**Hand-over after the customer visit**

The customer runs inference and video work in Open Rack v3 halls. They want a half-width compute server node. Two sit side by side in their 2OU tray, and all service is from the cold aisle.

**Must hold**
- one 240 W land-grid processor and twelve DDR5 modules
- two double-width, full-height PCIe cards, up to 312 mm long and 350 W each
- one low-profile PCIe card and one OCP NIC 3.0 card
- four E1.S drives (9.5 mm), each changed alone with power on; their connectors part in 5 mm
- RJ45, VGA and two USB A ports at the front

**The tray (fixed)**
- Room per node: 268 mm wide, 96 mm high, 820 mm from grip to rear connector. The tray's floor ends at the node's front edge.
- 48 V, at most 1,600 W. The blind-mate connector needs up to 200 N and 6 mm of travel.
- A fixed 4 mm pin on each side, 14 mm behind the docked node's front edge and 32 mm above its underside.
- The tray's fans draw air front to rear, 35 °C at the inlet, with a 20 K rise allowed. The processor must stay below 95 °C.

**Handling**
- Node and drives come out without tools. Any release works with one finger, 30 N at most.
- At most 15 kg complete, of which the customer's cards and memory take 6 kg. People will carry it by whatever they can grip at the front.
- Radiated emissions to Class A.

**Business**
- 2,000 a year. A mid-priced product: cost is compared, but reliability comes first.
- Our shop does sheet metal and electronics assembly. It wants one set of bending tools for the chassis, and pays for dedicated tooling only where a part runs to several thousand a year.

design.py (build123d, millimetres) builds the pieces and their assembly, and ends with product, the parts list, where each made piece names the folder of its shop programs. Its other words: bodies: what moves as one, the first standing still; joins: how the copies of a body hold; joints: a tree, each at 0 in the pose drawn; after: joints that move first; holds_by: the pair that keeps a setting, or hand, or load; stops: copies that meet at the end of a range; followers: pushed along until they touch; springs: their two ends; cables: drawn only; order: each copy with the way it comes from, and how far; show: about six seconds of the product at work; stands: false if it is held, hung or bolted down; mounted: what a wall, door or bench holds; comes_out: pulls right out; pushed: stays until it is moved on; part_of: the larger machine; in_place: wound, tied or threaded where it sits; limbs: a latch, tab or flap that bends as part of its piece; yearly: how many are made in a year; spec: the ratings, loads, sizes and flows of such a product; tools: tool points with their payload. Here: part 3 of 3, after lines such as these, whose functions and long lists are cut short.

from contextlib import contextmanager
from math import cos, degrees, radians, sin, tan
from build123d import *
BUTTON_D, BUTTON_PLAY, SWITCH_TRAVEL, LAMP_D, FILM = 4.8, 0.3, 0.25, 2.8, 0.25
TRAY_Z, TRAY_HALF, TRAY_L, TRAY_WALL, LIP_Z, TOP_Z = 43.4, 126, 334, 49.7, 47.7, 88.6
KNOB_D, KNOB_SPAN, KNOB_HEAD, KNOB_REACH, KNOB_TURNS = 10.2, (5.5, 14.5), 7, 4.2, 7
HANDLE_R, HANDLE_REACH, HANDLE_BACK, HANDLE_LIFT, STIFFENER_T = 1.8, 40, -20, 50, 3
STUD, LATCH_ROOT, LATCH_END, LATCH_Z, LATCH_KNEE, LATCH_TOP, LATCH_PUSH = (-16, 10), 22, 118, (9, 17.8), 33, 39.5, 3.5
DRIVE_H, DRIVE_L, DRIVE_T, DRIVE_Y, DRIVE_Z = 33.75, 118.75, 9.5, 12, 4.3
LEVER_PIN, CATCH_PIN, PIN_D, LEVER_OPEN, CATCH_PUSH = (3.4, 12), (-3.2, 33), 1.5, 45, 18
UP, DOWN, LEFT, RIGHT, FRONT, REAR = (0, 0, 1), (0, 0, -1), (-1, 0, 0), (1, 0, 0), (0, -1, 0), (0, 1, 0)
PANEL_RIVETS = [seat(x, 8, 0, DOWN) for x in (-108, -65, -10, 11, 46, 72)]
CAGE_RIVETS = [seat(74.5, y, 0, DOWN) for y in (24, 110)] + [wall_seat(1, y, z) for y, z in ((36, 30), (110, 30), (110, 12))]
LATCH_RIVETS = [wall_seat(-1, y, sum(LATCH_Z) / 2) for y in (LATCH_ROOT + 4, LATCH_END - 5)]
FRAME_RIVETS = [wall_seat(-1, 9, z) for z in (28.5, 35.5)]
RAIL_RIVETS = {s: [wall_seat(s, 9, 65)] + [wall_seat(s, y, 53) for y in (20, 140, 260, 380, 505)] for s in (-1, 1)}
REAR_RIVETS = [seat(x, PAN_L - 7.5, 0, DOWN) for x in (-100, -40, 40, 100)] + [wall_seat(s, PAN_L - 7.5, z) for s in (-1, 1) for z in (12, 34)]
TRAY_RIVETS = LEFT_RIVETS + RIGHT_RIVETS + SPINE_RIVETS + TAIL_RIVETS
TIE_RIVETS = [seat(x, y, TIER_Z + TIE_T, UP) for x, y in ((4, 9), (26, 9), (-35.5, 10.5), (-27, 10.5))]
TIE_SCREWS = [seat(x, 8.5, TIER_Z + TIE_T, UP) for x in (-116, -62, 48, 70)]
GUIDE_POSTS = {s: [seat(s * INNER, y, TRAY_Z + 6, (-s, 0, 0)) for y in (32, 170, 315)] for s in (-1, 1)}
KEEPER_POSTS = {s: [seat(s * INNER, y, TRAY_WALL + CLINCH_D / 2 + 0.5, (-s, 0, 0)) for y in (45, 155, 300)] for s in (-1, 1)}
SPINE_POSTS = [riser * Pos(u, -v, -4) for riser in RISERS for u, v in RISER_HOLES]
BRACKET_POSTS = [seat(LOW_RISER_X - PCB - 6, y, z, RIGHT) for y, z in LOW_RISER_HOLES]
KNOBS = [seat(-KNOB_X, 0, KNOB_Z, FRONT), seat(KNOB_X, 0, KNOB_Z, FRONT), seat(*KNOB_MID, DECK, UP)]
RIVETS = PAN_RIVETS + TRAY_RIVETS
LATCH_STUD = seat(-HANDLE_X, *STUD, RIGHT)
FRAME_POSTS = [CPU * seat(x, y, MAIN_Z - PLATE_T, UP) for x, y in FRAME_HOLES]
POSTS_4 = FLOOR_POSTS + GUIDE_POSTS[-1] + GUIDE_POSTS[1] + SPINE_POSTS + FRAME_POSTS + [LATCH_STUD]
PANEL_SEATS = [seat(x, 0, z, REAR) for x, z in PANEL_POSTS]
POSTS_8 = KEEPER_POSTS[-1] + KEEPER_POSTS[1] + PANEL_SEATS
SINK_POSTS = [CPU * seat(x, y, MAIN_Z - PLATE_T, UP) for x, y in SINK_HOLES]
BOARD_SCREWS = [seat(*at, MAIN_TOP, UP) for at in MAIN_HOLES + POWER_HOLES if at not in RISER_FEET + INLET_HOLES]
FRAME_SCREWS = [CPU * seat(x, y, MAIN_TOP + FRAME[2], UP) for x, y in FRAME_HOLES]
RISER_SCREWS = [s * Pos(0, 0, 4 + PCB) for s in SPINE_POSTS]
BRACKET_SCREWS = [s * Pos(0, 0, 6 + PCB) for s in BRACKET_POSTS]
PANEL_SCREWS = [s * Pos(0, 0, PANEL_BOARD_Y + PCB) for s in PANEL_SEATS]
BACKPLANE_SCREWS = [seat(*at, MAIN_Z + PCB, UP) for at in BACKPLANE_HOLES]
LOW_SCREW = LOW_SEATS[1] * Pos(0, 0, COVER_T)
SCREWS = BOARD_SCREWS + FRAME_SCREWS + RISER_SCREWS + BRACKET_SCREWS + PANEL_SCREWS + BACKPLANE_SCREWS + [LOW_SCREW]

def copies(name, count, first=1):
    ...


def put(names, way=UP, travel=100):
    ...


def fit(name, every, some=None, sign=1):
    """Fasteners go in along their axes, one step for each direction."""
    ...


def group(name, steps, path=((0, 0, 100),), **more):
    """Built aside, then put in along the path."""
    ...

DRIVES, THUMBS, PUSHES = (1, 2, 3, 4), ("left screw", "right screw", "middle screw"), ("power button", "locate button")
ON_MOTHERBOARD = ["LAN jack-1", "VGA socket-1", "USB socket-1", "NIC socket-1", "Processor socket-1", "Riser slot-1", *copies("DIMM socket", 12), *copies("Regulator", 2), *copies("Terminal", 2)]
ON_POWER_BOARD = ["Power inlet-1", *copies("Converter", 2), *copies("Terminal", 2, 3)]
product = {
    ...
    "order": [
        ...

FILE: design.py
        *group("drive bays", [put("Drive cage-1"), put("Cage floor-1", DOWN, 15)], [(-4, 0, 0), (0, 0, 100)]), *fit("Rivet", RIVETS, CAGE_RIVETS),
        *group("front", [put("Front panel-1"), *fit("Long standoff", POSTS_8, PANEL_SEATS, -1)]), *fit("Rivet", RIVETS, PANEL_RIVETS),
        *group("left frame", [put("Left frame-1"), put("Left low cover-1", RIGHT, 90)], [(4, 0, 0), (0, 0, 100)]), *fit("Rivet", RIVETS, FRAME_RIVETS),
        *group("bail", [put("Handle-1"), put("Handle stiffener-1", DOWN, 15), *fit("Standoff", POSTS_4, [LATCH_STUD], -1)], [(0, -60, 0)]),

        put("Pivot rivet-1", LEFT, 12), put("Pivot rivet-2", RIGHT, 12), {"put": ["Handle latch-1"], "path": [(1.6, 0, 0), (0, -145, 0)]}, *fit("Rivet", RIVETS, LATCH_RIVETS),
        *[step for s, rail in ((-1, "Left rail"), (1, "Right rail")) for step in (
            *group(rail.lower(), [put(f"{rail}-1"), *fit("Standoff", POSTS_4, GUIDE_POSTS[s], -1), *fit("Long standoff", POSTS_8, KEEPER_POSTS[s], -1)], [(-6 * s, 0, 0), (0, 0, 60)]),
            *fit("Rivet", RIVETS, RAIL_RIVETS[s]))],
        put("Rear panel-1", REAR, 20), *fit("Rivet", RIVETS, REAR_RIVETS),
        put("Port label-1, Panel label-1", FRONT, 10), put(copies("Light pipe", 2), FRONT, 10), put(copies("Button", 2), REAR, 20),
        *group("panel board", [put("Panel board-1"), put("Switch-1, Switch plunger-1", FRONT, 10), put("Switch-2, Switch plunger-2", FRONT, 10)], [(0, 20, 0), (0, 0, 100)]),
        *fit("Screw", SCREWS, PANEL_SCREWS), put("NIC blank-1", FRONT, 10), put("Blank screw-1", FRONT, 12),
        *group("backplane", [put("Backplane-1"), put(copies("Drive socket", 4))], [(0, 0, 1), (-12, 0, 0), (0, 0, 100)]), *fit("Screw", SCREWS, BACKPLANE_SCREWS),
        *group("motherboard", [put("Motherboard-1"), put("LAN jack-1, LAN shield-1"), put("VGA shell-1, VGA socket-1"), put("USB socket-1, USB insert-1"),
                               put("NIC socket-1", FRONT, 15), put(ON_MOTHERBOARD[4:]), put(copies("Regulator sink", 2)),
                               *group("backplate", [put("Backplate-1"), *fit("Sink standoff", SINK_POSTS, sign=-1), *fit("Standoff", POSTS_4, FRAME_POSTS, -1)], [(0, 0, -20)]),
                               *fit("Screw", SCREWS, FRAME_SCREWS)], [(0, 18, 0), (0, 0, 100)]),
        *group("power board", [put("Power board-1"), put(ON_POWER_BOARD), put(copies("Converter sink", 2))], [(0, -12, 0), (0, 0, 100)]),
        *fit("Screw", SCREWS, BOARD_SCREWS), put(copies("Inlet screw", 2)),
        *group("low cage", [put("Front tie-1"), put("Right frame-1", DOWN, 30), *group("bracket", [put("Riser bracket-1"), *fit("Bracket standoff", BRACKET_POSTS, sign=-1)], [(0, 30, 0)]),
                            *fit("Tie rivet", TIE_RIVETS), *group("low riser", [put("Low riser-1"), put("Card slot-3", RIGHT, 15)], [(20, 0, 0)]), *fit("Screw", SCREWS, BRACKET_SCREWS),
                            put("Right low cover-1", RIGHT, 90), *fit("Screw", SCREWS, [LOW_SCREW])]),
        put(copies("Foot screw", 2)), *fit("Tie screw", TIE_SCREWS),
        put(copies("Busbar", 2)), put(copies("Washer", 4)), put(copies("Lock washer", 4)), put(copies("Busbar screw", 4)), put("Processor-1"),
        *group("heat sink", [put("Sink base-1"), put(copies("Heat pipe", 4)), put("Sink fins-1")]), put(copies("Sink spring", 4)), put(copies("Sink screw", 4)), put("Air shroud-1"),
        *group("card tray", [
            put("Card tray-1"),
            *group("right cage", [put("Right card cage-1"), put(copies("Slot cover", 2, 3), RIGHT, 130), put(copies("Cover screw", 2, 3), RIGHT, 12)]),
            *group("left cage", [put("Left card cage-1"), put(copies("Slot cover", 2), LEFT, 130), put(copies("Cover screw", 2), LEFT, 12)], [(0, 30, 0)]),
            *group("risers", [put("Riser spine-1"), *fit("Standoff", POSTS_4, SPINE_POSTS, -1),
                              *[step for n, way in ((1, LEFT), (2, RIGHT)) for step in group(f"riser {n}", [put(f"Riser-{n}"), put(f"Card slot-{n}", way, 15)], [Vector(way) * 20])],
                              *fit("Screw", SCREWS, RISER_SCREWS)]),
            put("Tail support-1"), *fit("Rivet", RIVETS, TRAY_RIVETS), {"put": ["Cable tie-1"], "in_place": "tied"}], [(0, -TRAY_L - 45, 0)]),
        # Each cap is moulded on its screw, and the ferrules are pressed in while the tray is still bare
        *[step for n, place in enumerate(KNOBS, 1) for step in group(THUMBS[n - 1], [put(f"Thumb screw ferrule-{n}, Thumb screw-{n}"), put(f"Knob cap-{n}", place.z_axis.direction, 20)],
                                                                     [place.z_axis.direction * 20, (0, -20, 0)])],
        # A carrier goes in with its lever open
        *[step for n in DRIVES for step in
           group(f"carrier {n}", [put(f"Carrier-{n}"), put(f"Lever spring-{n}", RIGHT, 12), {"put": [f"Carrier lever-{n}"], "path": [(0, -30, 0)]}, put(f"Carrier pin-{2 * n - 1}", LEFT, 12),
                                    put(f"Catch spring-{n}", FRONT, 12), put(f"Carrier catch-{n}", UP, 15), put(f"Carrier pin-{2 * n}", LEFT, 12), put(f"Drive-{n}", REAR, 15),
                                    put(copies("Drive screw", 2, 2 * n - 1), RIGHT, 12), put(f"Shield leaf-{2 * n - 1}", RIGHT, 10), put(f"Shield leaf-{2 * n}", LEFT, 10)], [(0, -DRIVE_Y - DRIVE_L - 4, 0)])],
    ],
    "show": [{"move": {"latch": LATCH_PUSH}, "seconds": 0.3}, {"move": {"handle": HANDLE_LIFT}, "seconds": 0.8}, {"move": {"handle": 0}, "seconds": 0.7}, {"move": {"latch": 0}, "seconds": 0.2},
             {"move": {"power button": SWITCH_TRAVEL}, "seconds": 0.2}, {"light": True, "move": {"power button": 0}, "seconds": 0.3},
             {"move": {"catch 2": CATCH_PUSH}, "seconds": 0.3}, {"move": {"lever 2": LEVER_OPEN}, "seconds": 0.4}, {"move": {"carrier 2": 90}, "seconds": 0.9},
             {"move": {name: 360 * KNOB_TURNS for name in THUMBS}, "seconds": 0.8}, {"move": {"card tray": 55}, "seconds": 1.3}],
}
